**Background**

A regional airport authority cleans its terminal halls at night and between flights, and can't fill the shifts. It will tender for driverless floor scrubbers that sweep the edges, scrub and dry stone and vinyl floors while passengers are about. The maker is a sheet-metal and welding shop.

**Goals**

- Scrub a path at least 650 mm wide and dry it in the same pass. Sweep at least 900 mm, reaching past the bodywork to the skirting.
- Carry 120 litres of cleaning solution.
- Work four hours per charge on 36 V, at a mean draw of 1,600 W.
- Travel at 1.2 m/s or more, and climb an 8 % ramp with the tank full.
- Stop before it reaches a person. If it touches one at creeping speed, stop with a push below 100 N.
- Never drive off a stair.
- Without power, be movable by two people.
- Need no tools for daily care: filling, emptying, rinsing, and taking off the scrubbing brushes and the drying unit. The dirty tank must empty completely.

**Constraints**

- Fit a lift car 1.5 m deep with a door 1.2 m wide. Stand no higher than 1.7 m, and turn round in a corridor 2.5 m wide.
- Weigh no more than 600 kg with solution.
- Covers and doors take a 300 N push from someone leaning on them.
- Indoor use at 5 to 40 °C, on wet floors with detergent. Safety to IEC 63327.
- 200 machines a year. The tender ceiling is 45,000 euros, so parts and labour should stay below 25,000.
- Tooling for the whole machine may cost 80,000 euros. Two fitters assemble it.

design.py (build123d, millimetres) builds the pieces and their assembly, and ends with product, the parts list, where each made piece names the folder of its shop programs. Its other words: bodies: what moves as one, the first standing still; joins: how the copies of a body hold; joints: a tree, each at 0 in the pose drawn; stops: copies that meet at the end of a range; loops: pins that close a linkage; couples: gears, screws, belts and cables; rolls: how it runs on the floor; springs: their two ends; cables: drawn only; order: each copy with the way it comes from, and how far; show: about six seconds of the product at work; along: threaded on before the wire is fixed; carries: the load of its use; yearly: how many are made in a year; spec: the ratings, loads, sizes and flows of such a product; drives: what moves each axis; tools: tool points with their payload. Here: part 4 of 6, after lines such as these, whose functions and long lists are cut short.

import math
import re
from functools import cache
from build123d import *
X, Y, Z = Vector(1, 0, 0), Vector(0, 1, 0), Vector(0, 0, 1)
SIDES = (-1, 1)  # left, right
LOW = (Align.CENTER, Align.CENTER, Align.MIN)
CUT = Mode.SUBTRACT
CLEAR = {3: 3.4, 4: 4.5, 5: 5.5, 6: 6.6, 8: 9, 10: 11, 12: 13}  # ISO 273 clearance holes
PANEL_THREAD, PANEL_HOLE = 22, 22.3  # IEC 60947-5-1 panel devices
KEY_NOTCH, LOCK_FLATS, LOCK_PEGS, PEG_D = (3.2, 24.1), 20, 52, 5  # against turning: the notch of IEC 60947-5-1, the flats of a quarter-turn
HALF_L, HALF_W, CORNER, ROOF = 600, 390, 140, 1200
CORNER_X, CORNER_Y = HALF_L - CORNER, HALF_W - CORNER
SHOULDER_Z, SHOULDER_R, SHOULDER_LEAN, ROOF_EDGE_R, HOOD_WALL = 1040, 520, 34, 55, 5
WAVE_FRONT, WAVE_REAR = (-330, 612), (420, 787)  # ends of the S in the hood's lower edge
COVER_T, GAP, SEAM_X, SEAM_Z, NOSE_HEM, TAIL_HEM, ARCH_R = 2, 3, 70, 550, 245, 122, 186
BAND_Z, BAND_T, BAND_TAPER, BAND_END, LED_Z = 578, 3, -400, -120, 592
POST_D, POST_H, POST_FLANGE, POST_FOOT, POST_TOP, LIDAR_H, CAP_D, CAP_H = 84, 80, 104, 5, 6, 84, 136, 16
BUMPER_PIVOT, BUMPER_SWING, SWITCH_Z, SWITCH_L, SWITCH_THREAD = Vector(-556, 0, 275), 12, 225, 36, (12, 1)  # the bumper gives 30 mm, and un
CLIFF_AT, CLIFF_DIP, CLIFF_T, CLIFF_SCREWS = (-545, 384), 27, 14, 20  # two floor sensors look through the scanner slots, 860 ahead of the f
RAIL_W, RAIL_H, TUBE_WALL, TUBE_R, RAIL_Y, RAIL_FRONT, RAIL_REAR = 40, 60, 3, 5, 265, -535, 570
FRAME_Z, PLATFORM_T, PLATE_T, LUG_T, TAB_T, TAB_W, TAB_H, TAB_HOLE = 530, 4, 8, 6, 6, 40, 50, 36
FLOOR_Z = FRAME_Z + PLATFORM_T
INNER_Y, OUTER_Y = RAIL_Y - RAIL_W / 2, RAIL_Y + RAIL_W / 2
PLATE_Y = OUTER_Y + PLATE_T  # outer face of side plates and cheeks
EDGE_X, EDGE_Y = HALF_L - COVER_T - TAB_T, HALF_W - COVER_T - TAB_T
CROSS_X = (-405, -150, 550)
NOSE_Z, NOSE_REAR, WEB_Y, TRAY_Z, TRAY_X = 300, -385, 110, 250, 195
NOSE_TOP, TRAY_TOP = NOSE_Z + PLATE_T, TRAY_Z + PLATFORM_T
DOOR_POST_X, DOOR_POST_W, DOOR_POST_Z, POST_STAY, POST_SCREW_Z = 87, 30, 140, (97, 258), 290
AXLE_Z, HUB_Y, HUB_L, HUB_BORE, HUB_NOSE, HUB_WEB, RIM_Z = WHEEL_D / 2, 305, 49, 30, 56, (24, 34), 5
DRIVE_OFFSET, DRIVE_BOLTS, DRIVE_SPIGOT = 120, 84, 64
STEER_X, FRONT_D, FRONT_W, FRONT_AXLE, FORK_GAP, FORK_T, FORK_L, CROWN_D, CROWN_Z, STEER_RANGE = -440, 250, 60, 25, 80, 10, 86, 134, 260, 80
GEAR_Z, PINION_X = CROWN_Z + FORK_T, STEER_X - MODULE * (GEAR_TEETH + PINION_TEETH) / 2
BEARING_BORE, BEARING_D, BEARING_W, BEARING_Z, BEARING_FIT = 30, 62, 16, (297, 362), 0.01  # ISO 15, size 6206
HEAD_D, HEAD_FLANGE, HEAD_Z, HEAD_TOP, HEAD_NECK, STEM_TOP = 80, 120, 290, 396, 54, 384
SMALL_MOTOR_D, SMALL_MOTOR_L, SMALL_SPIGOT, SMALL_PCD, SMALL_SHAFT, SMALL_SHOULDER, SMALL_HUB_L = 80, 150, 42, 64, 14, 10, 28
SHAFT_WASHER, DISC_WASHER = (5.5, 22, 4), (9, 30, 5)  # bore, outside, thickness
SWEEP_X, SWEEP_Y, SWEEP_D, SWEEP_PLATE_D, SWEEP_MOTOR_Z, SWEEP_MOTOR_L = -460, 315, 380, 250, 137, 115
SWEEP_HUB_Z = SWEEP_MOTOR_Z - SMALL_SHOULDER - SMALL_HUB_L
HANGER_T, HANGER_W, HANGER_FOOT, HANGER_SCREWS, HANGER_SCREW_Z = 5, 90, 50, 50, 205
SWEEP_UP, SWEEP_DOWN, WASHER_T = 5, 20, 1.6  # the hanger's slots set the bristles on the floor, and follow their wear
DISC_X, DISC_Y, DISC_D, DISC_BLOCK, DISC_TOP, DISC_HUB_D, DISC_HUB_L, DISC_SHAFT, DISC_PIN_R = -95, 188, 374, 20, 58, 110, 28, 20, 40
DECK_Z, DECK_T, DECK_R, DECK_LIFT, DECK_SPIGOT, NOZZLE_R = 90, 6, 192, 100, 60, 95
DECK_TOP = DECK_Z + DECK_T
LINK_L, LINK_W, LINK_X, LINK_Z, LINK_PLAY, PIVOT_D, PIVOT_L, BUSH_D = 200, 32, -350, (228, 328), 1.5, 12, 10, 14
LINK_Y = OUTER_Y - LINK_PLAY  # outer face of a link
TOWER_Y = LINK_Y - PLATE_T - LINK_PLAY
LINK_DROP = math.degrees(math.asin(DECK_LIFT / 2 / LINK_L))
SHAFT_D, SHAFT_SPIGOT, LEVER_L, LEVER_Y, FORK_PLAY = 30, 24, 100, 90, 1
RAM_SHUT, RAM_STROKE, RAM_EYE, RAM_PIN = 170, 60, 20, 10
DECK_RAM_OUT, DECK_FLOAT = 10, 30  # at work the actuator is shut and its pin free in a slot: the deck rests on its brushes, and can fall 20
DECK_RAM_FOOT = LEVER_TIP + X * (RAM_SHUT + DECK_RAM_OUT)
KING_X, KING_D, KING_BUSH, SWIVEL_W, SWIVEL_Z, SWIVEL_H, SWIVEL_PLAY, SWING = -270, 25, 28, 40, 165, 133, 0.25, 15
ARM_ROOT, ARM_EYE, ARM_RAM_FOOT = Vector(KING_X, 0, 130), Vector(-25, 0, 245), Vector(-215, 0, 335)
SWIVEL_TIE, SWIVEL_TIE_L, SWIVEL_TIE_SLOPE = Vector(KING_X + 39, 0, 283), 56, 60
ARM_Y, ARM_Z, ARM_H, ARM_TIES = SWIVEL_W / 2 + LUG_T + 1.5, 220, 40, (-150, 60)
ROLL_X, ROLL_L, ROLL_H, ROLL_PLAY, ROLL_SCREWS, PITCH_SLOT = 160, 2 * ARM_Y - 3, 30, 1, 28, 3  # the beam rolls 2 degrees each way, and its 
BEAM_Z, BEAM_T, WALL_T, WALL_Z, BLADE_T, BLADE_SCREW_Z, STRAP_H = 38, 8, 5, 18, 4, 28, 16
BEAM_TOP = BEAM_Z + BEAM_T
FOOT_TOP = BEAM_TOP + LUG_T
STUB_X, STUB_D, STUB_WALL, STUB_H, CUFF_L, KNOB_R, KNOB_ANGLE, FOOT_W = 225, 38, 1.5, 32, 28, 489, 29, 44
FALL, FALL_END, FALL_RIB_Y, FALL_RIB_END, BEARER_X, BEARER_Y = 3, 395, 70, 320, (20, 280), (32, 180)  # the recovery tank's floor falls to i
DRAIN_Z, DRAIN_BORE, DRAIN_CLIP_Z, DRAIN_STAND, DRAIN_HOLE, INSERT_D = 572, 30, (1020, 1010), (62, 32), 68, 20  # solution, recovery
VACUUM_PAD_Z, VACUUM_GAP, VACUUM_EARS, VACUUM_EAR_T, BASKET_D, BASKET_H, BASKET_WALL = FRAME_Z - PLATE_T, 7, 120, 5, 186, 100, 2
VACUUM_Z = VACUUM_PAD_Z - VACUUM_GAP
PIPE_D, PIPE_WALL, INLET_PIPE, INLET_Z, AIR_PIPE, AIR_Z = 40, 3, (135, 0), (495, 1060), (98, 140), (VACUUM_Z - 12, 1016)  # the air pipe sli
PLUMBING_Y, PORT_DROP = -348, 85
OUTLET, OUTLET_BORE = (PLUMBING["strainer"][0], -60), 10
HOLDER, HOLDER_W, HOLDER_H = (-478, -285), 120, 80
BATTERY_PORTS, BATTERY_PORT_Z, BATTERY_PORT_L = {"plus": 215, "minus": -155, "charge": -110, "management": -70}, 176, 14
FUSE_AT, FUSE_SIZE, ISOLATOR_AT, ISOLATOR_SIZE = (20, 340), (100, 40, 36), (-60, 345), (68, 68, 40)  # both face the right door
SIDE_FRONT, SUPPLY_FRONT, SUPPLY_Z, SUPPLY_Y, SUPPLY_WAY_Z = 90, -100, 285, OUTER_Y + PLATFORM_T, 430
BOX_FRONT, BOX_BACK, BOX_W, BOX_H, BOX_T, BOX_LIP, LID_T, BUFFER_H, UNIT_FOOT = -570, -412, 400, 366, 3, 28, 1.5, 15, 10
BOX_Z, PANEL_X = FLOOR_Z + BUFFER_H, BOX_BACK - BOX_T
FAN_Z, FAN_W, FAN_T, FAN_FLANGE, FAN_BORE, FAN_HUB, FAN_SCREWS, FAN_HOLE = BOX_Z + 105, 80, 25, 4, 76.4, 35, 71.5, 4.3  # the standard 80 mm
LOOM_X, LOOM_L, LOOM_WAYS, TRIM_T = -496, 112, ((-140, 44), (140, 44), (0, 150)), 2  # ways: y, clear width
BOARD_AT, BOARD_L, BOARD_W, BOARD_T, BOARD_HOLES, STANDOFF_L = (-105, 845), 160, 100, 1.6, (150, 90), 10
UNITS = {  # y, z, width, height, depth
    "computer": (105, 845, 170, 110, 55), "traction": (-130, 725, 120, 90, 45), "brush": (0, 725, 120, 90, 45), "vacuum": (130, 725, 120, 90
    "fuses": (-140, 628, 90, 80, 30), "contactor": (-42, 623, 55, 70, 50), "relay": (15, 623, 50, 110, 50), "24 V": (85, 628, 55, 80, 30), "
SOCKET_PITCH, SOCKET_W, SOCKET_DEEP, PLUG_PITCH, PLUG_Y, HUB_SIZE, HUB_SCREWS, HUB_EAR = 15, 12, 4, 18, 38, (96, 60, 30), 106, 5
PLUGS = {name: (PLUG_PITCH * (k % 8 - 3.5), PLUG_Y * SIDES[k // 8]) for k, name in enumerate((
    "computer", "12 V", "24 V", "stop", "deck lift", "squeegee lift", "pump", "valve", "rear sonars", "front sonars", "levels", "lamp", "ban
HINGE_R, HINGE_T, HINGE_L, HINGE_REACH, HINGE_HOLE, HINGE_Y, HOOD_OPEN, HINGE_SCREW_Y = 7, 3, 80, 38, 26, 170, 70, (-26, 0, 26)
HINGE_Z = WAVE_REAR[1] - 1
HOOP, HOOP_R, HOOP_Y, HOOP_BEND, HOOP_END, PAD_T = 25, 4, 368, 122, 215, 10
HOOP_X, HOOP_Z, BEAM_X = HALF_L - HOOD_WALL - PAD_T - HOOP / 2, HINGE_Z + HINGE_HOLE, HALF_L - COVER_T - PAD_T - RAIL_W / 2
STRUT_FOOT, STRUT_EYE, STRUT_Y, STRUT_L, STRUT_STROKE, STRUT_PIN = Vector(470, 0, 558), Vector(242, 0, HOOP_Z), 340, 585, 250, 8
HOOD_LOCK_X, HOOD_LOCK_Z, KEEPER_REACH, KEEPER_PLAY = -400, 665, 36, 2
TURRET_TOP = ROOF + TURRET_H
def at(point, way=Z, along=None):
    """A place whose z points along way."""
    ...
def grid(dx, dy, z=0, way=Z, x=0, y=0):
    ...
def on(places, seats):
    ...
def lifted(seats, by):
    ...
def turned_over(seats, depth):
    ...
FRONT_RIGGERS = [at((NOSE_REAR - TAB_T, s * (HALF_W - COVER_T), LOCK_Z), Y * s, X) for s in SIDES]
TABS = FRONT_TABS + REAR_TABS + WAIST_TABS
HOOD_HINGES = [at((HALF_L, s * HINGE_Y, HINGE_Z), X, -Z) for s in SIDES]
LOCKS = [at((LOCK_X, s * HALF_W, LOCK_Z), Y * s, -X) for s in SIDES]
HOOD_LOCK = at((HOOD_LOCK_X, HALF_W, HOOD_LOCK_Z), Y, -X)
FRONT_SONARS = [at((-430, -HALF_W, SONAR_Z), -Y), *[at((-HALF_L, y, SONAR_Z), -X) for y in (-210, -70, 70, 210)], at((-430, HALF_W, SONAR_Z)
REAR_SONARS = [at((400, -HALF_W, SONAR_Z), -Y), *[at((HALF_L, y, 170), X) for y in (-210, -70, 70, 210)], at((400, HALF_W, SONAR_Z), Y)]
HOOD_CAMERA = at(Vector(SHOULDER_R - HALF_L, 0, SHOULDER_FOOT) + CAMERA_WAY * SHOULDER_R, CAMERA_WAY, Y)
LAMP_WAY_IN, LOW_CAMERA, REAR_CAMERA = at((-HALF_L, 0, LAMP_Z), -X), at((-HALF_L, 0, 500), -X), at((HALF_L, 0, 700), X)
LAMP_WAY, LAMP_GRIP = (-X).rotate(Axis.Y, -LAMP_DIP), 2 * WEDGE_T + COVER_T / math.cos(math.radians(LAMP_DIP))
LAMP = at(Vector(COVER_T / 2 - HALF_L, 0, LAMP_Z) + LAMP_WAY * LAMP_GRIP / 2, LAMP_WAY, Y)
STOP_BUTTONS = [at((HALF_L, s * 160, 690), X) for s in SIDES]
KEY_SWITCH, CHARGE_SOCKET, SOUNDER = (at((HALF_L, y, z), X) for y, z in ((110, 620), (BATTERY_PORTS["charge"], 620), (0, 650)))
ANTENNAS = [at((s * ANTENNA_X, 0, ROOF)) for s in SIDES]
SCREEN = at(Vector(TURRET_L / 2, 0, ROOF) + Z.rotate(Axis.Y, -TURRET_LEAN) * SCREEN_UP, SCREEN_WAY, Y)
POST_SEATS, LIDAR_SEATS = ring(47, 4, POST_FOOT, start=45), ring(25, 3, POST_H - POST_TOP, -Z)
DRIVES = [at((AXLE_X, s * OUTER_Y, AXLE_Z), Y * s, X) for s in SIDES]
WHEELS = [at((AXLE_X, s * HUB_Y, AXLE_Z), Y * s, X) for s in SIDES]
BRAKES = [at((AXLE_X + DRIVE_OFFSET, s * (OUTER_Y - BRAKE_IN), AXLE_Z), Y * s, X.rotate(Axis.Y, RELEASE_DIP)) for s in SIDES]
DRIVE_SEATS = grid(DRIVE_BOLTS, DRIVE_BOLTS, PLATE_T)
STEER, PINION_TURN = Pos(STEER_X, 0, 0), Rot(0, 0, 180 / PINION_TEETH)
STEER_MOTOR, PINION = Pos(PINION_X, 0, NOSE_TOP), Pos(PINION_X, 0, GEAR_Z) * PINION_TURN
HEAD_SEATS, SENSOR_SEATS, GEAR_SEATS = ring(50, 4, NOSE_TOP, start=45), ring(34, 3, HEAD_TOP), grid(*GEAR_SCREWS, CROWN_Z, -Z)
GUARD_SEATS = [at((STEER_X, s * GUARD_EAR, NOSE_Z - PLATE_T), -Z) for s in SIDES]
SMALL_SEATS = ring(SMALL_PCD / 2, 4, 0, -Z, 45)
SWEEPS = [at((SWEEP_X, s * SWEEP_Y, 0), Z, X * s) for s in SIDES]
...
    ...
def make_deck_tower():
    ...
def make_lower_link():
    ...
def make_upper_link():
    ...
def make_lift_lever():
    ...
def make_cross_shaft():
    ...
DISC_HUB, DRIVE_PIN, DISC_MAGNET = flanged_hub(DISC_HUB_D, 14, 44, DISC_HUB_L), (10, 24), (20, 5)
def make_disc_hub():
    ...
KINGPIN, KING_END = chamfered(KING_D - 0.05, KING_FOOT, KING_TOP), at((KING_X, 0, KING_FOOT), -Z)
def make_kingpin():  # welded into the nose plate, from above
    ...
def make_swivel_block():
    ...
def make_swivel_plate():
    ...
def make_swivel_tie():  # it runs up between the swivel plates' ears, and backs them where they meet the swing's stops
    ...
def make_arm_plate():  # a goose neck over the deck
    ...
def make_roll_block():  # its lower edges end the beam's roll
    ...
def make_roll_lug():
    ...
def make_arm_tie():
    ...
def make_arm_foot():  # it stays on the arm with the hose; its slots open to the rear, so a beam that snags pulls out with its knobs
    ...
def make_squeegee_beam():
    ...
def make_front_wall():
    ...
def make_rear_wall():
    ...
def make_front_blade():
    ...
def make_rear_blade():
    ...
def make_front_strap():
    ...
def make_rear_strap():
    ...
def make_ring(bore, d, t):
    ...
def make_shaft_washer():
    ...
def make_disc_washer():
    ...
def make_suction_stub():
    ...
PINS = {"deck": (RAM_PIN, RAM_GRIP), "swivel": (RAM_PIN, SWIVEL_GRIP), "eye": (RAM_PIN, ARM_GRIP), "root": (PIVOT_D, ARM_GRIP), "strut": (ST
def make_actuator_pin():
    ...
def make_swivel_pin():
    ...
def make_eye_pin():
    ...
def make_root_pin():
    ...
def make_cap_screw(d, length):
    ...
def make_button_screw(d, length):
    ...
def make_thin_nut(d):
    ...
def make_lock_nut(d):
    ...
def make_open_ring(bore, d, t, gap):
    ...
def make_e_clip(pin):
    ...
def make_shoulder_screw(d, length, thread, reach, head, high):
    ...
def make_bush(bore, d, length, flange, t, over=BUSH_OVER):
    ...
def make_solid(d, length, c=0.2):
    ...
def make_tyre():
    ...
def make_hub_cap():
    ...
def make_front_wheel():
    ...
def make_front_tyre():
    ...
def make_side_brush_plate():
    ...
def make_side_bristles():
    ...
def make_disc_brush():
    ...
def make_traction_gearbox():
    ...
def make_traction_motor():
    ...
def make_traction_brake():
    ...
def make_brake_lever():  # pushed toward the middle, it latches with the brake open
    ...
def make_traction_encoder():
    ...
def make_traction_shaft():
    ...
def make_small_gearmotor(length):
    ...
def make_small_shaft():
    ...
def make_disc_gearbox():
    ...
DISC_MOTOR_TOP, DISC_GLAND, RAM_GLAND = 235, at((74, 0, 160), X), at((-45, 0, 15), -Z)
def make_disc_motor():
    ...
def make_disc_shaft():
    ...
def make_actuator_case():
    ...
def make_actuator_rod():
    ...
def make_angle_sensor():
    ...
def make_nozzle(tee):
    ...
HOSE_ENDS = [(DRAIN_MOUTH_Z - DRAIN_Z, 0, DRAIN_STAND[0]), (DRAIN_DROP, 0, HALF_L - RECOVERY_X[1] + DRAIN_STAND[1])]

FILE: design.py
def make_supply_unit(l, w, depth, knob):
    with BuildPart() as unit:
        block(-l / 2, l / 2, -w / 2, w / 2, 0, depth, 6)
        if knob:
            disc(44, depth, depth + 6)
            block(-24, 24, -6, 6, depth + 6, depth + 24, 5)
        pierce([at((s * 20, 0, 0), -Z) for s in SIDES], 6, 14)
    return unit.part


def sockets(w, h, depth, rows=(0,)):
    """The floors of a unit's sockets, in rows: 0 is the lowest, 1 the next, and -1 the highest."""
    count, edge = int((w - 5) // SOCKET_PITCH), h / 2 - SOCKET_W
    heights = [SOCKET_PITCH * row - edge if row >= 0 else SOCKET_PITCH * (row + 1) + edge for row in rows]
    return [Pos(SOCKET_PITCH * (k - (count - 1) / 2), y, depth - SOCKET_DEEP) for y in heights for k in range(count)]


def sink(floors):
    with Locations(*floors):
        Box(SOCKET_W, SOCKET_W, SOCKET_DEEP, align=LOW, mode=CUT)


SOCKET_ROWS = {"fuses": (0, -1, -2), "relay": (1, -2, 2, -3, 0, -1), "traction": (0, 1), "brush": (0, 1), "vacuum": (0, 1), "24 V": (0, 1), "12 V": (0, 1)}
SOCKETS = {name: sockets(*size, SOCKET_ROWS.get(name, (0,))) for name, (_, _, *size) in UNITS.items()}


def make_box_fan():  # it blows in low through the lid, and the air leaves by the high vents
    with BuildPart() as fan:
        for z in (0, FAN_T - FAN_FLANGE):
            block(-FAN_W / 2, FAN_W / 2, -FAN_W / 2, FAN_W / 2, z, z + FAN_FLANGE, 3.5)
        disc(FAN_W - 0.4, 0, FAN_T)
        disc(FAN_BORE, 0, FAN_T, CUT)
        disc(FAN_HUB, 0.5, FAN_T)  # the rotor without its blades
        for d in (48, 62):  # the guard's rings keep fingers and cables out
            turn(window(d / 2 - 0.8, d / 2 + 0.8, FAN_T - 2.5, FAN_T - 0.5, 0.5))
        with Locations((0, 0, FAN_T - 3)), PolarLocations(FAN_W / 4, 4):
            Box(FAN_BORE / 2, 4, 3, align=LOW)
        through(plan(grid(FAN_SCREWS, FAN_SCREWS)), FAN_HOLE)
    return fan.part


def make_roof_hub():
    l, w, depth = HUB_SIZE
    with BuildPart() as hub:
        block(-l / 2, l / 2, -w / 2, w / 2, 0, depth, 3)
        block(-HUB_SCREWS / 2 - 6, HUB_SCREWS / 2 + 6, -15, 15, 0, HUB_EAR, 3)
        sink(sockets(*HUB_SIZE))
        through([(s * HUB_SCREWS / 2, 0) for s in SIDES], CLEAR[4])
    return hub.part


def make_unit(name, fins=0):
    _, _, w, h, depth = UNITS[name]
    with BuildPart() as unit:
        block(-w / 2, w / 2, -h / 2, h / 2, 0, depth, 3)
        if fins:
            plain = 13 + SOCKET_PITCH * len(SOCKET_ROWS.get(name, (0,)))
            with Locations((0, plain / 2, depth)):
                with GridLocations((w - 10) / fins, 0, fins, 1):
                    Box((w - 10) / fins - 3, h - plain, 20, mode=CUT)
        sink(SOCKETS[name])
        wells = [at((s * (w / 2 - 10), 0, depth)) for s in SIDES]  # it is screwed on from the front
        pierce(wells, 8, depth - UNIT_FOOT)
        pierce(wells, CLEAR[4], depth)
    return unit.part


def make_buffer():
    with BuildPart() as buffer:
        disc(25, 0, BUFFER_H)
        disc(6, BUFFER_H, BUFFER_H + 12)
        disc(6, 0, 8, CUT)
    return buffer.part


DEVICE_DEEP, SWITCH_DEEP, CONTACTS_DEEP, SONAR_DEEP, SOFT_COLLAR_D = 26, 13, 47, 22, 23


def make_device(head, d=PANEL_THREAD, deep=DEVICE_DEEP, nib=False):
    """A device for a 22.3 mm panel hole; head: its corners (r, z) in front of the panel."""
    with BuildPart() as device:
        turn([(0, -deep), (d / 2, -deep), (d / 2, 0), *head, (0, head[-1][1])])
        if nib:
            block(0.1 - KEY_NOTCH[0] / 2, KEY_NOTCH[0] / 2 - 0.1, 0, KEY_NOTCH[1] - PANEL_HOLE / 2 - 0.2, 0.2 - COVER_T, 0)
    return device.part


DEVICES = {
    "camera": [(14, 0), (14, 4), (11, 7), (7, 7), (7, 5)], "lamp": [(24, 0), (24, 14), (20, 14), (17, 22, 8), (4, 24)],
    "stop": [(15, 0), (15, 11), (9, 11), (9, 20), (20, 20), (20, 39, 10)], "key": [(15, 0), (15, 8), (9, 12)], "socket": [(20, 0), (20, 22), (16, 22), (16, 6)],
    "sounder": [(22, 0), (22, 14, 4), (5, 14), (5, 10)], "antenna": [(19, 0), (15, 14), (36, 16), (36, 26, 6), (12, 32)]}


def make_charge_cap():
    r, top = DEVICES["socket"][1]
    with BuildPart() as cap:
        turn([(0, top), (r - 0.6, top), (r - 0.6, top - 12), (r + 3, top - 12), (r + 3, top + 3, 2), (0, top + 3)])
    return cap.part


def make_contacts():  # two blocks on the coupling behind a switch
    with BuildPart() as contacts:
        block(-15, 15, -15, 15, -SWITCH_DEEP - 6, -SWITCH_DEEP, 2)
        block(-10, 10, -19, 19, -CONTACTS_DEEP, -SWITCH_DEEP - 6)
    return contacts.part


def make_sonar():  # in its rubber collar
    with BuildPart() as sonar:
        turn([(0, -SONAR_DEEP), (10, -SONAR_DEEP), (10, -9), (SOFT_COLLAR_D / 2, -7), (SOFT_COLLAR_D / 2, 0), (13, 0), (12, 2), (8, 2), (8, 1.5), (0, 1.5)])
    return sonar.part


def make_scanner():
    with BuildPart() as scanner:
        block(-28, 28, -28, 28, 0, 30, 6)
        turn([(0, 30), (25, 30), (22, 58, 3), (0, 58)])
        pierce([at((0, s * 20, 0), -Z) for s in SIDES], 4, 10)
    return scanner.part


def make_floor_sensor():  # it looks along +x
    with BuildPart() as sensor:
        block(-12, 12, -16, 16, 0, CLIFF_T, 3)
        rod((12, 0, CLIFF_T / 2), X, 10, 2)
        through(plan(CLIFF_SEATS), CLEAR[4])
    return sensor.part


LIDAR_WINDOW = (14, 72)


def make_lidar_case():
    with BuildPart() as case:
        disc(POST_D, 0, LIDAR_WINDOW[0])
        disc(POST_D - 10, *LIDAR_WINDOW)
        disc(POST_D, LIDAR_WINDOW[1], LIDAR_H)
        pierce([at((*p, 0), -Z) for p in plan(LIDAR_SEATS)], 4, 9)
        pierce([at((0, 0, LIDAR_H))], 6, 11)
    return case.part


def make_screen():
    with BuildPart() as screen:
        block(-102, 102, -60, 60, 0, 22, 8)
        block(-90, 90, -51, 51, 21, 22, 1, CUT)
        pierce(grid(75, 75, 0, -Z), 4, 10)
    return screen.part


def make_led_strip():
    with BuildPart() as strip:
        skin(-COVER_T, 4, LED_Z - 7, LED_Z + 7)
        block(-270, HALF_L, -HALF_W, HALF_W, 0, 900, mode=CUT)
    return strip.part


def make_hood_seal():  # the shut hood squeezes it by a fifth
    top, x, under = WAVE_FRONT[1] + GAP / 4, COVER_T - HALF_L, WAVE_FRONT[1] - GAP
    with BuildPart() as seal:
        upright([(-HALF_L, top), (-HALF_L, under), (x, under), (x, top - 12), (x + 8, top - 12), (x + 8, top)], 2 * CORNER_Y - 20)
    return seal.part


HERE = Location()

LINK_WAY, LEVER_WAY = X.rotate(Axis.Y, LINK_DROP), Z.rotate(Axis.Y, LINK_DROP)
FORK_SIDES, SWIVEL_SIDES = ([s * (gap + LUG_T) / 2 for s in SIDES] for gap in (RAM_EYE + FORK_PLAY, SWIVEL_W))
SWEEP_MOTORS, SWEEP_HUBS = lifted(SWEEPS, SWEEP_MOTOR_Z), lifted(SWEEPS, SWEEP_HUB_Z)
DISC_MOTORS, DISC_HUBS = lifted(DISCS, DECK_TOP), lifted(DISCS, DISC_TOP)
SMALL_ENDS = turned_over([PINION, *SWEEP_HUBS], 0)
AXLE_ENDS = [at((STEER_X, s * (FORK_GAP / 2 + FORK_T), FRONT_D / 2), Y * s) for s in SIDES]
ROLL_SCREW_SEATS, ROLL_ENDS = lifted(on([ROLL], ROLL_SEATS), LUG_T), [ROLL * at((s * ROLL_L / 2, 0, 0), X * s) for s in SIDES]
POST_PLACE, LIDAR = Pos(0, 0, TURRET_TOP), Pos(0, 0, TURRET_TOP + POST_H)
VACUUM, FLOAT = Pos(*AIR_PIPE, VACUUM_Z), Pos(*AIR_PIPE, AIR_Z[1])
NUTTED = [*turned_over([LAMP], LAMP_GRIP), *turned_over([LOW_CAMERA, *WAIST_DEVICES, *LOCKS], COVER_T), *turned_over([*ANTENNAS, HOOD_LOCK], HOOD_WALL)]
CHASSIS_NUTS = [*turned_over(UNIT_SEATS, UNIT_FOOT + BOX_T), *turned_over(LID_SEATS, LID_T + BOX_T)]
TRIMS = [[Pos(LOOM_X, y, z) for y, _ in LOOM_WAYS] for z in (FLOOR_Z, BOX_Z + BOX_T)]
PADS = [*on(HOOD_HINGES, [Pos(HINGE_HOLE, 0, -COVER_T)]), *on(HOOD_HINGES, [Pos(-HINGE_HOLE, 0, -HOOD_WALL)])]
INSERTS = [*TANK_SEATS[0], DRAIN_CLIPS[0], *TANK_SEATS[1]]
STRUT_ACROSS = Y.cross(STRUT_WAY)


def clip_on(pins, d, grip):
    return [pin * Pos(0, 0, -grip - GROOVES[d][1]) for pin in pins]


def spread(places, part):
    return [place * part for place in places]


# Cables

def run(start, moves, end, body="frame"):
    """The corners of a cable's way: each move names the next x, y or z, and a bare letter lines up with the end."""
    corners = [Vector(start)]
    for move in moves.split():
        point = dict(zip("xyz", corners[-1]))
        point |= {axis: float(value or dict(zip("xyz", end))[axis]) for axis, value in re.findall(r"([xyz])(-?\d*)", move)}
        corners.append(Vector(*point.values()))
    return body, [*corners, Vector(end)]


def tail(seat, body):
    """The last, straight bit of a cable that enters a moving part."""
    return run(spot(seat, z=10), "", seat.position, body)


def cable(d, *runs, finish="black rubber"):
    """A cable that is clipped along its runs and hangs free from one to the next."""
    through = []
    for body, corners in runs:
        ways = [(b - a).normalized() for a, b in zip(corners, corners[1:])]
        points = [(corners[0], ways[0])]
        for corner, a, b in zip(corners[1:], ways, ways[1:]):
            leg = CABLE_BEND * d * math.tan(math.radians(a.get_angle(b)) / 2)
            points += [(corner - a * leg, a), (corner + b * leg, b)]
        points.append((corners[-1], ways[-1]))
        through += [[body, list(p), list(way)] for k, (p, way) in enumerate(points) if k == 0 or (p - points[k - 1][0]).length > 1]
    return {"d": d, "finish": finish, "through": through}


def wire(d, start, moves, end, body="frame", finish="black rubber"):
    return cable(d, run(start, moves, end, body), finish=finish)


def spot(place, x=0, y=0, z=0):
    return (place * Pos(x, y, z)).position


def socket(name, k):
    return (ROOF_HUB * sockets(*HUB_SIZE)[k] if name == "hub" else PANEL[name] * SOCKETS[name][k]).position


def plug(name):
    return spot(BOARD, *PLUGS[name], BOARD_T)


def pole(name):
    return Vector(TRAY_X - BATTERY_PORT_L, BATTERY_PORTS[name], TRAY_TOP + BATTERY_PORT_Z)


def back(seat, side=0, deep=DEVICE_DEEP):
    return spot(seat, z=-deep) + Z * 5 * side


def port(name, x=0, y=0, z=PORT_DROP):
    return spot(HUNG[name], x, y, z)


CABLE_BEND, RED, HOSE = 3.3, "red rubber", "#c9d6d2 plastic"  # bend radius in diameters

# Rails. 36 V, 150 A: battery, main fuse, isolator, fuse block; minus returns to the block's bar. These are single cores of 35 mm2.
#   Through the contactor and the block's fuses: traction controller 60 A on two cores of 16 mm2, brush controller 50 A on two of 10 mm2,
#   vacuum controller 30 A on 2 x 4 mm2, steering drive 10 A. The charge port, 40 A, has two cores of 10 mm2. All other cables carry both poles.
#   On 10 A fuses: 24 V, 10 A converter for safety relay, scanners and board; 12 V, 10 A converter for computer, sensors and the box's fan (0.2 A), which runs while the key is on.
#   The key switches both converters on; with the key off nothing draws current.
# Stop circuit, on two channels: both stop buttons, the charge socket's pilot, both bumper switches, the three scanners and the six floor sensors hold the
#   safety relay. It has four outputs: the traction controller's torque enable and brake supply; the torque enable of brush controller, vacuum controller
#   and steering drive; the board's lifts, pumps and valve; and the contactor, whose mirror contact it watches. The first three make every drive, lift and pump
#   dead, shut the water valve and close the spring brakes, even if the contactor has welded. The contactor follows 0.3 s later, without load, and only
#   after a button, the pilot or a fault. The lamps stay lit. While a charging plug is in, live or not, nothing can be reset or started.
# Speed: the relay reads both encoders and sets the scanners' fields by speed: 900 at the top speed of 1.34 m/s, from which the full machine stops in 710 on a
#   wet floor. The low scanner covers a lying person. In reverse, and wherever a field is cut back to the bumper, the relay allows 0.15 m/s:
#   that stops in 22, and the bumper gives 23 after its switches have tripped.
# Backing off: after a bumper, scanner or drop stop the relay bridges only the sensors that tripped, for 300 of travel at 0.15 m/s and only away from them, while
#   the key is held at reset; after a bumper stop the computer asks for it at once. Buttons and pilot are never bridged.
#   Without power, the two red levers under the rear hem latch the brakes open for pushing; the traction controller gives no torque until they are back.
# Traction controller: two motors (3 x 2.5 mm2, 24 A rated, 45 A for seconds), their brakes (a pair in the motor cable) and their encoders (a cable each).
# Brush controller: two disc motors (2 x 2.5 mm2, 18 A rated, 32 A for seconds). Vacuum controller: vacuum motor (17 A), two side brush motors (5 A peak).
# Steering drive, in its motor: 6 A peak, with the angle sensor as its encoder.
# Board: both actuators with their feedback (H-bridges that limit the deck's to 2.9 A and the squeegee's to 1.1 A), pump (2 A fuse), light band (1 A fuse),
#   valve, dosing pump and lamp (0.5 A fuses), each on a low-side switch,
#   ultrasonic heads and level sensors (12 V and bus), battery management (CAN). CAN runs from computer to board to each controller.
# Computer: the scanners' data, low and rear camera, speaker, and through the hood's loom the roof hub with lidar, screen and camera.
#   The hub holds the 4G, Wi-Fi and GNSS radios, and both antennas' leads end there.
# Cable ties, plugs and the ear clips on the small hoses are left undrawn
FUSE_ENDS, ISOLATOR_ENDS = ([spot(place, s * size[0] / 2, 0, 22) for s in SIDES] for place, size in zip(SUPPLY, (FUSE_SIZE, ISOLATOR_SIZE)))  # lower, upper
cables = [
    # supply
    wire(11, pole("plus"), "x y", FUSE_ENDS[1], finish=RED),  # battery to main fuse
    wire(11, FUSE_ENDS[0], "z250 x", ISOLATOR_ENDS[0], finish=RED),  # main fuse to isolator
    wire(11, ISOLATOR_ENDS[1], "z425 x-480 y z", socket("fuses", 2), finish=RED),  # isolator to fuse block
    wire(11, pole("minus"), "x150 x90z480 x-500 z", socket("fuses", 3)),  # battery to minus bar
    *[wire(7, pole("charge") + Y * 4 * s, "x145 z505 x505 z", back(CHARGE_SOCKET) + Y * 4 * s, finish=finish) for s, finish in zip(SIDES, (RED, "black rubber"))],  # charge socket
    wire(5, pole("management"), "x120 y-170 z480 x-505 y z", plug("battery")),  # battery management
    wire(10, socket("fuses", 0), "x-500 y", socket("contactor", 1), finish=RED),  # to the contactor
    wire(10, socket("contactor", 0), "x-515 y", socket("fuses", 1), finish=RED),  # switched bus
    wire(9, socket("fuses", 9), "x-520 yz", socket("traction", 0), finish=RED),  # traction controller
    wire(9, socket("fuses", 14), "x-535 yz", socket("traction", 11)),
    wire(7, socket("fuses", 6), "x-505 yz", socket("brush", 6), finish=RED),  # brush controller
    wire(7, socket("fuses", 11), "x-500 yz", socket("brush", 4)),
    wire(10, socket("fuses", 5), "x-490 y40 yz", socket("vacuum", 6)),  # vacuum controller
    wire(6, socket("fuses", 7), "x-525 z y", socket("24 V", 2)),  # 24 V converter
    wire(5, socket("fuses", 4), "x-490 z560 y z", socket("12 V", 2)),  # 12 V converter
    wire(4, back(KEY_SWITCH, -1, CONTACTS_DEEP), "x515 z520 y210 x175 z440 x-455 y130 z y", socket("24 V", 3)),  # key to the converters
    wire(4, socket("24 V", 4), "x-460 y", socket("12 V", 5)),
    wire(5, socket("24 V", 1), "x-485 z560 y z", socket("relay", 1)),  # safety relay
    wire(5, socket("24 V", 5), "x-505 z y", plug("24 V")),  # board
    wire(4, socket("12 V", 1), "x-465 z715 y z", plug("12 V")),  # sensor supply
    wire(5, socket("12 V", 0), "x-535 y130 z y", socket("computer", 0)),  # computer
    wire(4, socket("12 V", 3), "x-558 z760 y80 z", spot(FAN, FAN_W / 2, 0, FAN_T - FAN_FLANGE / 2)),  # fan, with a loop and a plug for taking the lid off
    # stop circuit and CAN bus
    wire(4, socket("relay", 2), "x-485 z568 y z", socket("contactor", 2)),  # contactor coil and mirror contact
    wire(5, socket("relay", 5), "x-480 z760 y z", plug("stop")),  # the board's lifts, pumps and valve
    wire(5, socket("relay", 4), "x-480 y-25 z y", socket("traction", 8)),  # torque enable and brakes
    wire(4, socket("relay", 16), "x-500 y-15 z y", socket("traction", 9)),  # both encoders, for speed and direction
    wire(4, socket("relay", 15), "x-475 y60 z y", socket("brush", 8)),  # torque enable of the brush controller
    wire(4, socket("brush", 7), "x-470 y", socket("vacuum", 13)),  # on to vacuum controller
    wire(4, socket("vacuum", 1), "x-475 z625 y65 x z490 y", spot(STEER_MOTOR, -15, 0, SMALL_MOTOR_L)),  # on to steering drive
    wire(4, socket("relay", 3), "x-480 y z", socket("computer", 6)),  # the relay's state and the back-off request
    wire(4, socket("relay", 13), "x-475 z483 x-110 y-140 z515 x520 y z", back(CHARGE_SOCKET, -2)),  # the charge socket's pilot contacts
    wire(4, socket("relay", 8), "x-475 y-65 z455 x-445 z410 y-335 z320 x z", spot(SWITCHES[0], z=SWITCH_L)),  # left bumper switch
    wire(4, socket("relay", 6), "x-480 y60 z450 x-450 z360 y335 z315 x z", spot(SWITCHES[1], z=SWITCH_L)),  # right bumper switch
    wire(4, socket("relay", 11), "x-495 z610 y-140 z y", spot(SCANNERS[0], 28, -12, 15)),  # left scanner's supply and safe outputs
    wire(4, socket("relay", 9), "x-480 y135 z440 x-515 y z", spot(SCANNERS[1], 28, 12, 15)),  # right scanner's
    wire(4, socket("relay", 14), "x-480 y-30 z440 x-378 y-100 z285 x z", spot(LOW_SCANNER, 12, 28, 15)),  # low scanner's
    wire(4, socket("relay", 7), "x-480 y-35 z440 y x-510z409", spot(CLIFFS[0], -12, 0, CLIFF_T / 2)),  # left floor sensor
    wire(4, socket("relay", 10), "x-495 y50 z465 y x-510z409", spot(CLIFFS[1], -12, 0, CLIFF_T / 2)),  # right floor sensor
    *[wire(4, spot(CLIFFS[k], z=CLIFF_T), f"y{s * 160} x-482 z412 y{s * 304} x-515", spot(CLIFFS[k + 2], -12, 0, CLIFF_T / 2)) for k, s in enumerate(SIDES)],  # on to the front corners
    wire(4, socket("relay", 17), "x-475 y-50 x-540 z450 x-380 y-200 z483 x150 z410 y-262 x500 y-304 z181", spot(CLIFFS[4], -12, 0, CLIFF_T / 2)),  # left rear floor sensor
    wire(4, socket("relay", 12), "x-475 y125 z520 y165 x-540 y306 x500 z181", spot(CLIFFS[5], -12, 0, CLIFF_T / 2)),  # right rear floor sensor
    wire(5, socket("relay", 0), "x-495 y-10 z485 x-125 y-105 z525 x497 z y", back(STOP_BUTTONS[0], -1, CONTACTS_DEEP)),  # left stop button
    wire(4, back(STOP_BUTTONS[0], 1, CONTACTS_DEEP), "x500 y", back(STOP_BUTTONS[1], 1, CONTACTS_DEEP)),  # right stop button
    wire(4, back(STOP_BUTTONS[1], -1, CONTACTS_DEEP), "x535 y z", back(KEY_SWITCH, 1, CONTACTS_DEEP)),  # the key's reset contact
    wire(4, socket("computer", 10), "x-490 z835 y z", plug("computer")),  # computer to board
    wire(4, plug("drives"), "x-470 yz", socket("traction", 6)),  # board to traction controller
    wire(4, socket("traction", 1), "x-480 z660 y z", socket("brush", 5)),  # on to brush controller
    wire(4, socket("brush", 0), "x-490 y", socket("vacuum", 5)),  # on to vacuum controller
    wire(4, socket("vacuum", 4), "x y", spot(STEER_MOTOR, 0, 15, SMALL_MOTOR_L)),  # on to steering drive
    # drives
    wire(6, socket("fuses", 8), "x-470 z615 y-85 z575 x y", spot(STEER_MOTOR, 0, -15, SMALL_MOTOR_L)),  # steering motor
    wire(4, spot(STEER_MOTOR, SMALL_MOTOR_D / 2 - 3, 0, 130), "x", spot(STEER, z=HEAD_TOP + 22)),  # steering angle sensor
    wire(10, socket("traction", 4), "x-540 z480 y-235 x186 z240 yz", spot(DRIVES[0], DRIVE_OFFSET - 75, 0, -112)),  # left traction motor and brake
    wire(10, socket("traction", 2), "x-545 y-60z780 y145 z480 y235 x186 z240 yz", spot(DRIVES[1], DRIVE_OFFSET - 75, 0, -112)),  # right traction motor and brake
    *[wire(4, spot(drive, DRIVE_OFFSET - 69, 0, -140), "y", spot(drive, DRIVE_OFFSET - 51, 0, -222)) for drive in DRIVES],  # brakes
    wire(5, socket("traction", 5), "x-485 z615 y-90 z572 y-130 z475 x185 z240 x355 y z", spot(DRIVES[0], DRIVE_OFFSET - 29, 0, -258)),  # left encoder
    wire(5, socket("traction", 3), "x-500 z470 x175 z235 x350 y z", spot(DRIVES[1], DRIVE_OFFSET - 29, 0, -258)),  # right encoder
    cable(9, run(socket("brush", 2), "x-508 z x-350 y", (-50, -222, 462)), tail(DISC_MOTORS[0] * DISC_GLAND, "deck")),  # left disc motor
    cable(9, run(socket("brush", 1), "x-508 z x-350 y", (-50, 222, 462)), tail(DISC_MOTORS[1] * DISC_GLAND, "deck")),  # right disc motor
    wire(8, socket("vacuum", 2), "x-505 z480 x-150 x-80z", spot(VACUUM, -45.7, 5, -80)),  # vacuum motor
    cable(6, run(socket("vacuum", 3), "x-520 z590 y-125 z395 x-460", (-460, -260, 395)), tail(SWEEP_MOTORS[0] * Pos(0, 0, SWEEP_MOTOR_L), "left carrier")),  # left side brush
    cable(6, run(socket("vacuum", 0), "x-505 y130 z395 x-460", (-460, 260, 395)), tail(SWEEP_MOTORS[1] * Pos(0, 0, SWEEP_MOTOR_L), "right carrier")),  # right side brush
    cable(6, run(plug("deck lift"), "x-490 z705 y155 z480 x y", (-110, LEVER_Y, 440)), tail(DECK_RAM * RAM_GLAND, "deck actuator")),  # deck actuator
    cable(6, run(plug("squeegee lift"), "x-470 z700 y-50 z475 y x", (-270, 0, 450)), tail(ARM_RAM * RAM_GLAND, "squeegee actuator")),  # squeegee actuator
    wire(5, plug("pump"), "x-465 y-190 z572 y-125 z480 x-250 z440 y-290 z x", port("pump", 0, -28, 40)),  # solution pump
    wire(4, plug("valve"), "x-465 z665 y-125 x-535 z525 x-565 y-310 x z", port("valve", 0, -18, 40)),  # water valve
    wire(4, plug("dosing"), "x-545 z y-310 x-395 y", port("dosing", -28, 0, 30)),  # dosing pump
    # sensors and signals
    wire(5, socket("computer", 9), "x-505 z465 y-135 z y", spot(SCANNERS[0], 28, 0, 15)),  # left scanner
    wire(5, socket("computer", 1), "x-530 y125 z380 x-495 y z", spot(SCANNERS[1], 28, 0, 15)),  # right scanner
    wire(5, socket("computer", 5), "x-515 z765 y155 z465 x-378 y120 z285 x z", spot(LOW_SCANNER, 12, -28, 15)),  # low scanner
    wire(4, socket("computer", 7), "x-535 y z", back(LOW_CAMERA)),  # low camera
    wire(4, socket("computer", 2), "x-530 z485 y225 x175 z525 y98 x505 z y", back(REAR_CAMERA)),  # rear camera
    wire(4, socket("computer", 8), "x-500 z485 y0 x-120 z525 y-90 x510 z y", back(SOUNDER)),  # speaker
    wire(4, plug("lamp"), "x-470 z815 x-510 y40 z320 y85 x-380 z275 x-564 yz", back(LAMP)),  # blue lamp
    wire(4, plug("band"), "x-475 z835 y-70 z538 x-515 y z", (COVER_T + 4 - HALF_L, -215, LED_Z)),  # light band
    wire(4, plug("levels"), "x-470 z835 y-20 z538 x-405 y z1115 x", spot(LEVELS[0], -4, 0, 1.5)),  # solution level
    wire(4, spot(LEVELS[0], 4, 0, 1.5), "z1112 xy", spot(LEVELS[1], z=1.5)),  # recovery level
    wire(4, plug("front sonars"), "x-465 z815 y-155 x-545 z505 y-305 x z", back(FRONT_SONARS[0], 1, SONAR_DEEP)),  # front ultrasonic heads, in a chain
    wire(4, back(FRONT_SONARS[0], -1, SONAR_DEEP), "y-300 z505 x-540 z y", back(FRONT_SONARS[1], 1, SONAR_DEEP)),
    *[wire(4, back(a, -1, SONAR_DEEP), "x-564 yz", back(b, 1, SONAR_DEEP)) for a, b in zip(FRONT_SONARS[1:4], FRONT_SONARS[2:5])],
    wire(4, back(FRONT_SONARS[4], -1, SONAR_DEEP), "x-535 y300 z435 x z", back(FRONT_SONARS[5], 1, SONAR_DEEP)),
    wire(4, plug("rear sonars"), "x-510 y-130 z520 x-560 y-305 x z", back(REAR_SONARS[0], 1, SONAR_DEEP)),  # rear ultrasonic heads, in a chain
    wire(4, back(REAR_SONARS[0], -1, SONAR_DEEP), "y-300 x545 z y", back(REAR_SONARS[1], 1, SONAR_DEEP)),
    *[wire(4, back(a, -1, SONAR_DEEP), "x564 yz", back(b, 1, SONAR_DEEP)) for a, b in zip(REAR_SONARS[1:4], REAR_SONARS[2:5])],
    wire(4, back(REAR_SONARS[4], -1, SONAR_DEEP), "x535 y300 z x", back(REAR_SONARS[5], 1, SONAR_DEEP)),
    # hood, with a loop at its hinge
    cable(8, run(socket("computer", 3), "x-525 z480 y222 x170 x230z505 x440 y x", (505, -97, 660)), run((540, -250, 780), "", (540, -250, 790)),
          run((540, -90, 860), "y z1010 x420z", spot(ROOF_HUB, HUB_SIZE[0] / 2, SOCKET_W - HUB_SIZE[1] / 2, 16), "hood")),  # loom
    wire(6, socket("hub", 2), "z1135 xy", spot(LIDAR, -5), "hood"),  # lidar
    wire(6, socket("hub", 3), "z1135 x5y0 z1243 x120", SCREEN.position, "hood"),  # touch screen
    wire(4, socket("hub", 0), "z1140 y z1185 x-425 z", back(HOOD_CAMERA), "hood"),  # hood camera
    wire(4, socket("hub", 1), "z1135 x-60 z1190 x z1155 y", back(ANTENNAS[0]), "hood"),  # front antenna
    wire(4, socket("hub", 4), "z1140 x y", back(ANTENNAS[1]), "hood"),  # rear antenna
    # hoses
    wire(18, (*OUTLET, FLOOR_Z - 25), "z", port("strainer", 0, -45), finish=HOSE),  # tank to strainer
    wire(18, port("strainer", 45), "", port("pump", -54), finish=HOSE),  # strainer to pump
    wire(18, port("pump", 54), "", port("valve", -38), finish=HOSE),  # pump to valve
    cable(13, run(port("valve", z=120), "", port("valve", z=130)), run(spot(NOZZLES[0], -70, 0, 90), "y", spot(NOZZLES[0], z=42), "deck"), finish=HOSE),  # valve to deck
    wire(13, spot(NOZZLES[0], 28, 0, 10), "", spot(NOZZLES[1], 28, 0, 10), "deck", HOSE),  # across the deck
    wire(8, port("dosing", -33), "x-400 z835 xy", (*HOLDER, FLOOR_Z + 269), finish=HOSE),  # canister to dosing pump
    wire(8, port("dosing", 33), "", port("strainer", -45), finish=HOSE),  # dosing pump to strainer
    cable(44, run((STUB_X, 0, FOOT_TOP + STUB_H), "z132", (185, 0, 189), "squeegee"), run((*INLET_PIPE, 440), "", (*INLET_PIPE, INLET_Z[0]))),  # corrugated suction hose, which stretches
    cable(44, run(spot(DRAINS[1], *HOSE_ENDS[1]), "z355 y250", (HALF_L + DRAIN_STAND[1], 250, 620)), run(spot(DRAIN_CUFF, z=-10), "", DRAIN_CUFF.position, "hood")),  # corrugated drain hose
]


def crossings(z):
    """Where cables pass the height z on their way up or down."""
    pairs = [(Vector(a[1]), Vector(b[1]), c["d"]) for c in cables for a, b in zip(c["through"], c["through"][1:])]
    return [(a + (b - a) * ((z - a.Z) / (b.Z - a.Z)), d) for a, b, d in pairs if min(a.Z, b.Z) <= z < max(a.Z, b.Z)]


if __name__ == "__main__":
    assembly = Compound(children=[
        *spread([Pos(RAIL_FRONT, s * RAIL_Y, FRAME_Z - RAIL_H / 2) for s in SIDES], make_rail()),  # Rail
        *spread([*[Pos(x, 0, FRAME_Z - RAIL_W / 2) for x in CROSS_X], Pos(BEAM_X, 0, HINGE_Z - HINGE_HOLE)], make_cross_member()),  # Cross member
        *spread([Pos(0, s * (OUTER_Y + PLATE_T / 2), 0) for s in SIDES], make_side_plate()),  # Side plate
        *spread([Pos(0, s * (OUTER_Y + PLATE_T / 2), 0) for s in SIDES], make_cheek()),  # Cheek
        Location((0, 0, NOSE_Z)) * make_nose_plate(),  # Nose plate-1
        *spread([Pos(0, s * WEB_Y, 0) for s in SIDES], make_web()),  # Web
        Location((0, 0, TRAY_Z)) * make_battery_tray(),  # Battery tray-1
        Location((0, 0, FRAME_Z)) * make_platform(),  # Platform-1
        *spread([Pos(DECK_RAM_FOOT + Y * y) for y in SWIVEL_SIDES], make_actuator_lug()),  # Actuator lug
        *spread(FRONT_RIGGERS, make_outrigger()),  # Outrigger
        *spread([Pos(0, s * (EDGE_Y + TAB_T / 2), 0) for s in SIDES], make_door_post()),  # Door post
        *spread([Pos(POST_STAY[0], s * (PLATE_Y + EDGE_Y) / 2, POST_STAY[1]) for s in SIDES], make_post_stay()),  # Post stay
        Location((0, SUPPLY_Y - PLATFORM_T / 2, 0)) * make_supply_plate(),  # Supply plate-1
        Location((*AIR_PIPE, VACUUM_PAD_Z)) * make_vacuum_pad(),  # Vacuum pad-1
        Location((HOOD_LOCK_X - KEEPER_REACH, 0, 0)) * make_hood_keeper(),  # Hood keeper-1
        *spread(PADS, make_hinge_pad()),  # Hinge pad
        *spread(TABS, make_cover_tab()),  # Cover tab
        *spread([Pos(BEAM_X, s * (INNER_Y - RAIL_W), FLOOR_Z) for s in SIDES], make_hinge_post()),  # Hinge post
        *spread([Pos(STRUT_FOOT.X, s * HOOP_Y, FLOOR_Z) for s in SIDES], make_strut_post()),  # Strut post
        Location((*HOLDER, FLOOR_Z)) * make_canister_holder(),  # Canister holder-1
        *spread([Pos(0, s * y, 0) for s in SIDES for y in BEARER_Y], make_tank_bearer()),  # Tank bearer
        *spread(WINGS, make_sensor_wing()),  # Sensor wing

        *spread(DRIVES, make_traction_gearbox()),  # Traction gearbox
        *spread(DRIVES, make_traction_motor()),  # Traction motor
        *spread(BRAKES, make_traction_brake()),  # Traction brake
        *spread(BRAKES, make_brake_lever()),  # Brake lever
        *spread(DRIVES, make_traction_encoder()),  # Traction encoder
        *spread(DRIVES, make_traction_shaft()),  # Traction shaft
        *spread(on(DRIVES, DRIVE_SEATS), make_cap_screw(10, 25)),  # Drive bolt
        *spread(WHEELS, make_wheel_hub()),  # Wheel hub
        *spread(WHEELS, make_tyre()),  # Tyre
        *spread(lifted(WHEELS, HUB_L), make_ring(17, 50, 3)),  # Wheel washer
        *spread(lifted(WHEELS, HUB_L + 3), make_lock_nut(16)),  # Wheel nut
        *spread(lifted(WHEELS, HUB_L - 9), make_hub_cap()),  # Hub cap

        STEER * make_steering_head(),  # Steering head-1
        *spread(on([STEER], HEAD_SEATS), make_cap_screw(8, 20)),  # Head screw
        *spread([STEER * Pos(0, 0, z) for z in BEARING_Z], make_ring(41, BEARING_D, BEARING_W)),  # Bearing outer ring
        *spread([STEER * Pos(0, 0, z) for z in BEARING_Z], make_ring(BEARING_BORE, 40.4, BEARING_W)),  # Bearing inner ring
        Location((STEER_X, 0, SEAT_TOP)) * make_bearing_spacer(),  # Bearing spacer-1
        Location((STEER_X, 0, SEAT_TOP)) * make_inner_spacer(),  # Inner spacer-1
        Location((STEER_X, 0, BEARING_Z[0] - 2)) * make_open_ring(54, HEAD_GROOVE[0], 2, 8.1),  # Bore circlip-1
        Location((STEER_X, 0, BEARING_Z[1] + BEARING_W)) * make_open_ring(STEM_GROOVE[0], 35.6, 1.5, 4.2),  # Shaft circlip-1
        STEER * make_fork_stem(),  # Fork stem-1
        Location((STEER_X, 0, CROWN_Z)) * make_fork_crown(),  # Fork crown-1
        *spread([Pos(STEER_X, s * (FORK_GAP + FORK_T) / 2, FRONT_D / 2) for s in SIDES], make_fork_leg()),  # Fork leg
        Location((STEER_X, 0, GEAR_Z)) * make_steering_gear(),  # Steering gear-1
        *spread(on([STEER], GEAR_SEATS), make_cap_screw(8, 25)),  # Gear screw
        Location((STEER_X, 0, STEM_TOP)) * make_magnet_holder(),  # Magnet holder-1
        Location((STEER_X, 0, STEM_TOP + HOLDER_TOP - STEM_MAGNET[1])) * make_solid(*STEM_MAGNET),  # Stem magnet-1
        Location((STEER_X, 0, HEAD_TOP)) * make_angle_sensor(),  # Angle sensor-1
        *spread(on([STEER], lifted(SENSOR_SEATS, 4)), make_cap_screw(4, 10)),  # Sensor screw
        at((STEER_X, -FORK_GAP / 2, FRONT_D / 2), Y) * make_front_axle(),  # Front axle-1
        at((STEER_X, 0, FRONT_D / 2), Y) * make_front_wheel(),  # Front wheel-1
        at((STEER_X, 0, FRONT_D / 2), Y) * make_front_tyre(),  # Front tyre-1
        STEER * make_gear_guard(),  # Gear guard-1
        *spread(GUARD_SEATS, make_cap_screw(5, 16)),  # Guard screw
        *spread(AXLE_ENDS, make_cap_screw(10, 25)),  # Axle screw
        STEER_MOTOR * make_small_gearmotor(SMALL_MOTOR_L),  # Steering motor-1
        STEER_MOTOR * PINION_TURN * make_small_shaft(),  # Steering motor shaft-1
        PINION * make_steering_pinion(),  # Steering pinion-1
        *spread(on([STEER_MOTOR], lifted(SMALL_SEATS, PLATE_T)) + on(SWEEP_MOTORS, lifted(SMALL_SEATS, HANGER_T)), make_cap_screw(5, 16)),  # Gearmotor screw
        *spread(SMALL_ENDS, make_shaft_washer()),  # Shaft washer
        *spread(lifted(SMALL_ENDS, SHAFT_WASHER[2]), make_cap_screw(5, 16)),  # Shaft screw

        *spread([Pos(0, s * (TOWER_Y - PLATE_T / 2), 0) for s in SIDES], make_hanger_plate()),  # Hanger plate
        *spread(SWEEPS, make_brush_hanger()),  # Brush hanger
        *spread(on(SWEEPS, HANGER_SEATS), make_ring(8.4, 16, WASHER_T)),  # Hanger washer
        *spread(on(SWEEPS, lifted(HANGER_SEATS, WASHER_T)), make_cap_screw(8, 16)),  # Hanger screw

        *spread(SWEEP_MOTORS, make_small_gearmotor(SWEEP_MOTOR_L)),  # Side brush motor
        *spread(SWEEP_MOTORS, make_small_shaft()),  # Side brush shaft
        *spread(SWEEP_HUBS, make_side_brush_hub()),  # Side brush hub
        *spread(SWEEP_HUBS, make_side_brush_plate()),  # Side brush plate
        *spread(SWEEPS, make_side_bristles()),  # Side bristles
        *spread(on(SWEEP_HUBS, SWEEP_SEATS), make_cap_screw(6, 16)),  # Side brush screw

        at((LINK_X, 0, LINK_Z[1]), Y) * make_cross_shaft(),  # Cross shaft-1
        *spread([at((LINK_X, s * (LINK_Y - PLATE_T / 2), LINK_Z[1]), Y, LINK_WAY) for s in SIDES], make_upper_link()),  # Upper link
        *spread([at((LINK_X, s * (LINK_Y - PLATE_T / 2), LINK_Z[0]), Y, LINK_WAY) for s in SIDES], make_lower_link()),  # Lower link
        *spread([at((LINK_X, LEVER_Y + y, LINK_Z[1]), Y, LEVER_WAY) for y in FORK_SIDES], make_lift_lever()),  # Lift lever
        *spread(turned_over(PIVOTS, -LINK_PLAY), make_bush(PIVOT_D, BUSH_D, 9, 20, 1)),  # Link bush
        *spread(PIVOTS, make_shoulder_screw(PIVOT_D, PIVOT_L, 10, 16, 18, 8)),  # Link pivot
        *spread(PIVOT_NUTS, make_thin_nut(10)),  # Pivot nut
        DECK_RAM * make_actuator_case(),  # Deck actuator case-1
        DECK_RAM * Pos(0, 0, RAM_SHUT + DECK_RAM_OUT) * make_actuator_rod(),  # Deck actuator rod-1
        ARM_RAM * make_actuator_case(),  # Squeegee actuator case-1
        ARM_RAM * Pos(0, 0, RAM_SHUT + ARM_RAM_OUT) * make_actuator_rod(),  # Squeegee actuator rod-1
        LEVER_PIN * make_actuator_pin(),  # Actuator pin-1
        *spread(clip_on([FLOAT_PIN], *PINS["swivel"]) + clip_on([LEVER_PIN], *PINS["deck"]) + clip_on([SWIVEL_PIN], *PINS["swivel"]) + clip_on([EYE_PIN], *PINS["eye"]), make_e_clip(RAM_PIN)),  # Actuator clip

        Location((0, 0, DECK_Z)) * make_deck(),  # Deck-1
        *spread(SKIRTS, make_deck_rim()),  # Deck rim
        *spread(SKIRTS, make_deck_skirt()),  # Deck skirt
        *spread(SKIRTS, make_skirt_strap()),  # Skirt strap
        *spread(on(SKIRTS, SKIRT_SEATS), make_button_screw(5, 12)),  # Skirt screw
        *spread(TOWERS, make_deck_tower()),  # Deck tower
        *spread(on(TOWERS, TOWER_SEATS), make_cap_screw(8, 25)),  # Tower screw
        *spread(turned_over(on(TOWERS, TOWER_SEATS), PLATE_T + DECK_T), make_lock_nut(8)),  # Tower nut
        NOZZLES[0] * make_nozzle(True),  # Tee nozzle-1
        NOZZLES[1] * make_nozzle(False),  # Elbow nozzle-1
        *spread(turned_over(NOZZLES, DECK_T), make_thin_nut(12)),  # Nozzle nut
        *spread(DISC_MOTORS, make_disc_gearbox()),  # Disc gearbox
        *spread(DISC_MOTORS, make_disc_motor()),  # Disc motor
        *spread(DISC_MOTORS, make_disc_shaft()),  # Disc shaft
        *spread(on(DISCS, DECK_MOTOR_SEATS), make_cap_screw(8, 20)),  # Disc motor screw
        *spread(DISC_HUBS, make_disc_hub()),  # Disc hub
        *spread(on(DISC_HUBS, lifted(DISC_PINS, -DRIVE_PIN[1] / 2)), make_solid(*DRIVE_PIN, 1)),  # Drive pin
        *spread(on(DISC_HUBS, DISC_MAGNETS), make_solid(*DISC_MAGNET)),  # Disc magnet
        *spread(turned_over(DISC_HUBS, 0), make_disc_washer()),  # Disc washer
        *spread(turned_over(DISC_HUBS, DISC_WASHER[2]), make_cap_screw(8, 20)),  # Disc screw
        *spread(DISCS, make_disc_brush()),  # Disc brush

        KING * make_kingpin(),  # Kingpin-1
        KING_END * make_ring(8.4, 30, 1.5),  # Kingpin washer-1
        KING_END * Pos(0, 0, 1.5) * make_cap_screw(8, 16),  # Kingpin screw-1
        Location((KING_X, 0, SWIVEL_Z)) * make_swivel_block(),  # Swivel block-1
        *spread([at((KING_X, 0, SWIVEL_Z), -Z), at((KING_X, 0, SWIVEL_Z + SWIVEL_H))], make_bush(KING_D, KING_BUSH, 21.5, 35, 1.5)),  # Kingpin bush
        *spread([Pos(KING_X, y, 0) for y in SWIVEL_SIDES], make_swivel_plate()),  # Swivel plate
        Location(SWIVEL_TIE, (0, -SWIVEL_TIE_SLOPE, 0)) * make_swivel_tie(),  # Swivel tie-1
        *spread([*[at(ARM_ROOT + Y * s * (SWIVEL_W / 2 + LUG_T), Y * s) for s in SIDES], *ROLL_ENDS], make_bush(PIVOT_D, BUSH_D, 7, 20, 1)),  # Root bush
        *spread([Pos(0, s * (ARM_Y + LUG_T / 2), 0) for s in SIDES], make_arm_plate()),  # Arm plate
        *spread([Pos(x, 0, ARM_Z + ARM_H / 2) for x in ARM_TIES], make_arm_tie()),  # Arm tie
        ROLL * make_roll_block(),  # Roll block-1
        *spread(ROLL_SCREW_SEATS, make_ring(8.4, 16, WASHER_T)),  # Roll washer
        *spread(lifted(ROLL_SCREW_SEATS, WASHER_T), make_cap_screw(8, 16)),  # Roll screw
        *spread([ROLL * Pos(s * (ARM_Y + LUG_T / 2), 0, 0) for s in SIDES], make_roll_lug()),  # Roll lug
        HERE * make_centring_plate(),  # Centring plate-1
        *spread(CENTRING_SEATS, make_cap_screw(6, 16)),  # Centring screw
        HERE * make_centring_vee(),  # Centring vee-1
        *spread(VEE_SEATS, make_button_screw(5, 16)),  # Vee screw
        Location((0, 0, BEAM_TOP)) * make_arm_foot(),  # Arm foot-1
        *spread([ROOT_PIN, ROLL_PIN], make_root_pin()),  # Root pin
        *spread(clip_on([ROOT_PIN, ROLL_PIN], *PINS["root"]), make_e_clip(PIVOT_D)),  # Root clip
        *spread([SWIVEL_PIN, FLOAT_PIN], make_swivel_pin()),  # Swivel pin
        EYE_PIN * make_eye_pin(),  # Eye pin-1
        *spread([at(p + Y * s * SWIVEL_W / 2, Y * -s) for p in (ARM_RAM_FOOT, DECK_RAM_FOOT) for s in SIDES], make_swivel_spacer()),  # Swivel spacer
        *spread([at(ARM_EYE + Y * s * ARM_Y, Y * -s) for s in SIDES], make_arm_spacer()),  # Arm spacer
        Location((0, 0, BEAM_Z)) * make_squeegee_beam(),  # Squeegee beam-1
        KING * make_front_wall(),  # Front wall-1
        REAR_WALL * make_rear_wall(),  # Rear wall-1
        KING * make_front_blade(),  # Front blade-1
        REAR_WALL * make_rear_blade(),  # Rear blade-1
        KING * make_front_strap(),  # Front strap-1
        REAR_WALL * make_rear_strap(),  # Rear strap-1
        *spread(on([KING], FRONT_BLADE_SEATS) + on([REAR_WALL], REAR_BLADE_SEATS), make_button_screw(5, 12)),  # Blade screw
        Location((STUB_X, 0, FOOT_TOP)) * make_suction_stub(),  # Suction stub-1
        Location((STUB_X, 0, FOOT_TOP + STUB_H - CUFF_L)) * make_ring(STUB_D - 1.5, 46, CUFF_L),  # Stub cuff-1
        Location((*INLET_PIPE, INLET_Z[0])) * make_ring(PIPE_D - 1.5, 48, CUFF_L),  # Pipe cuff-1
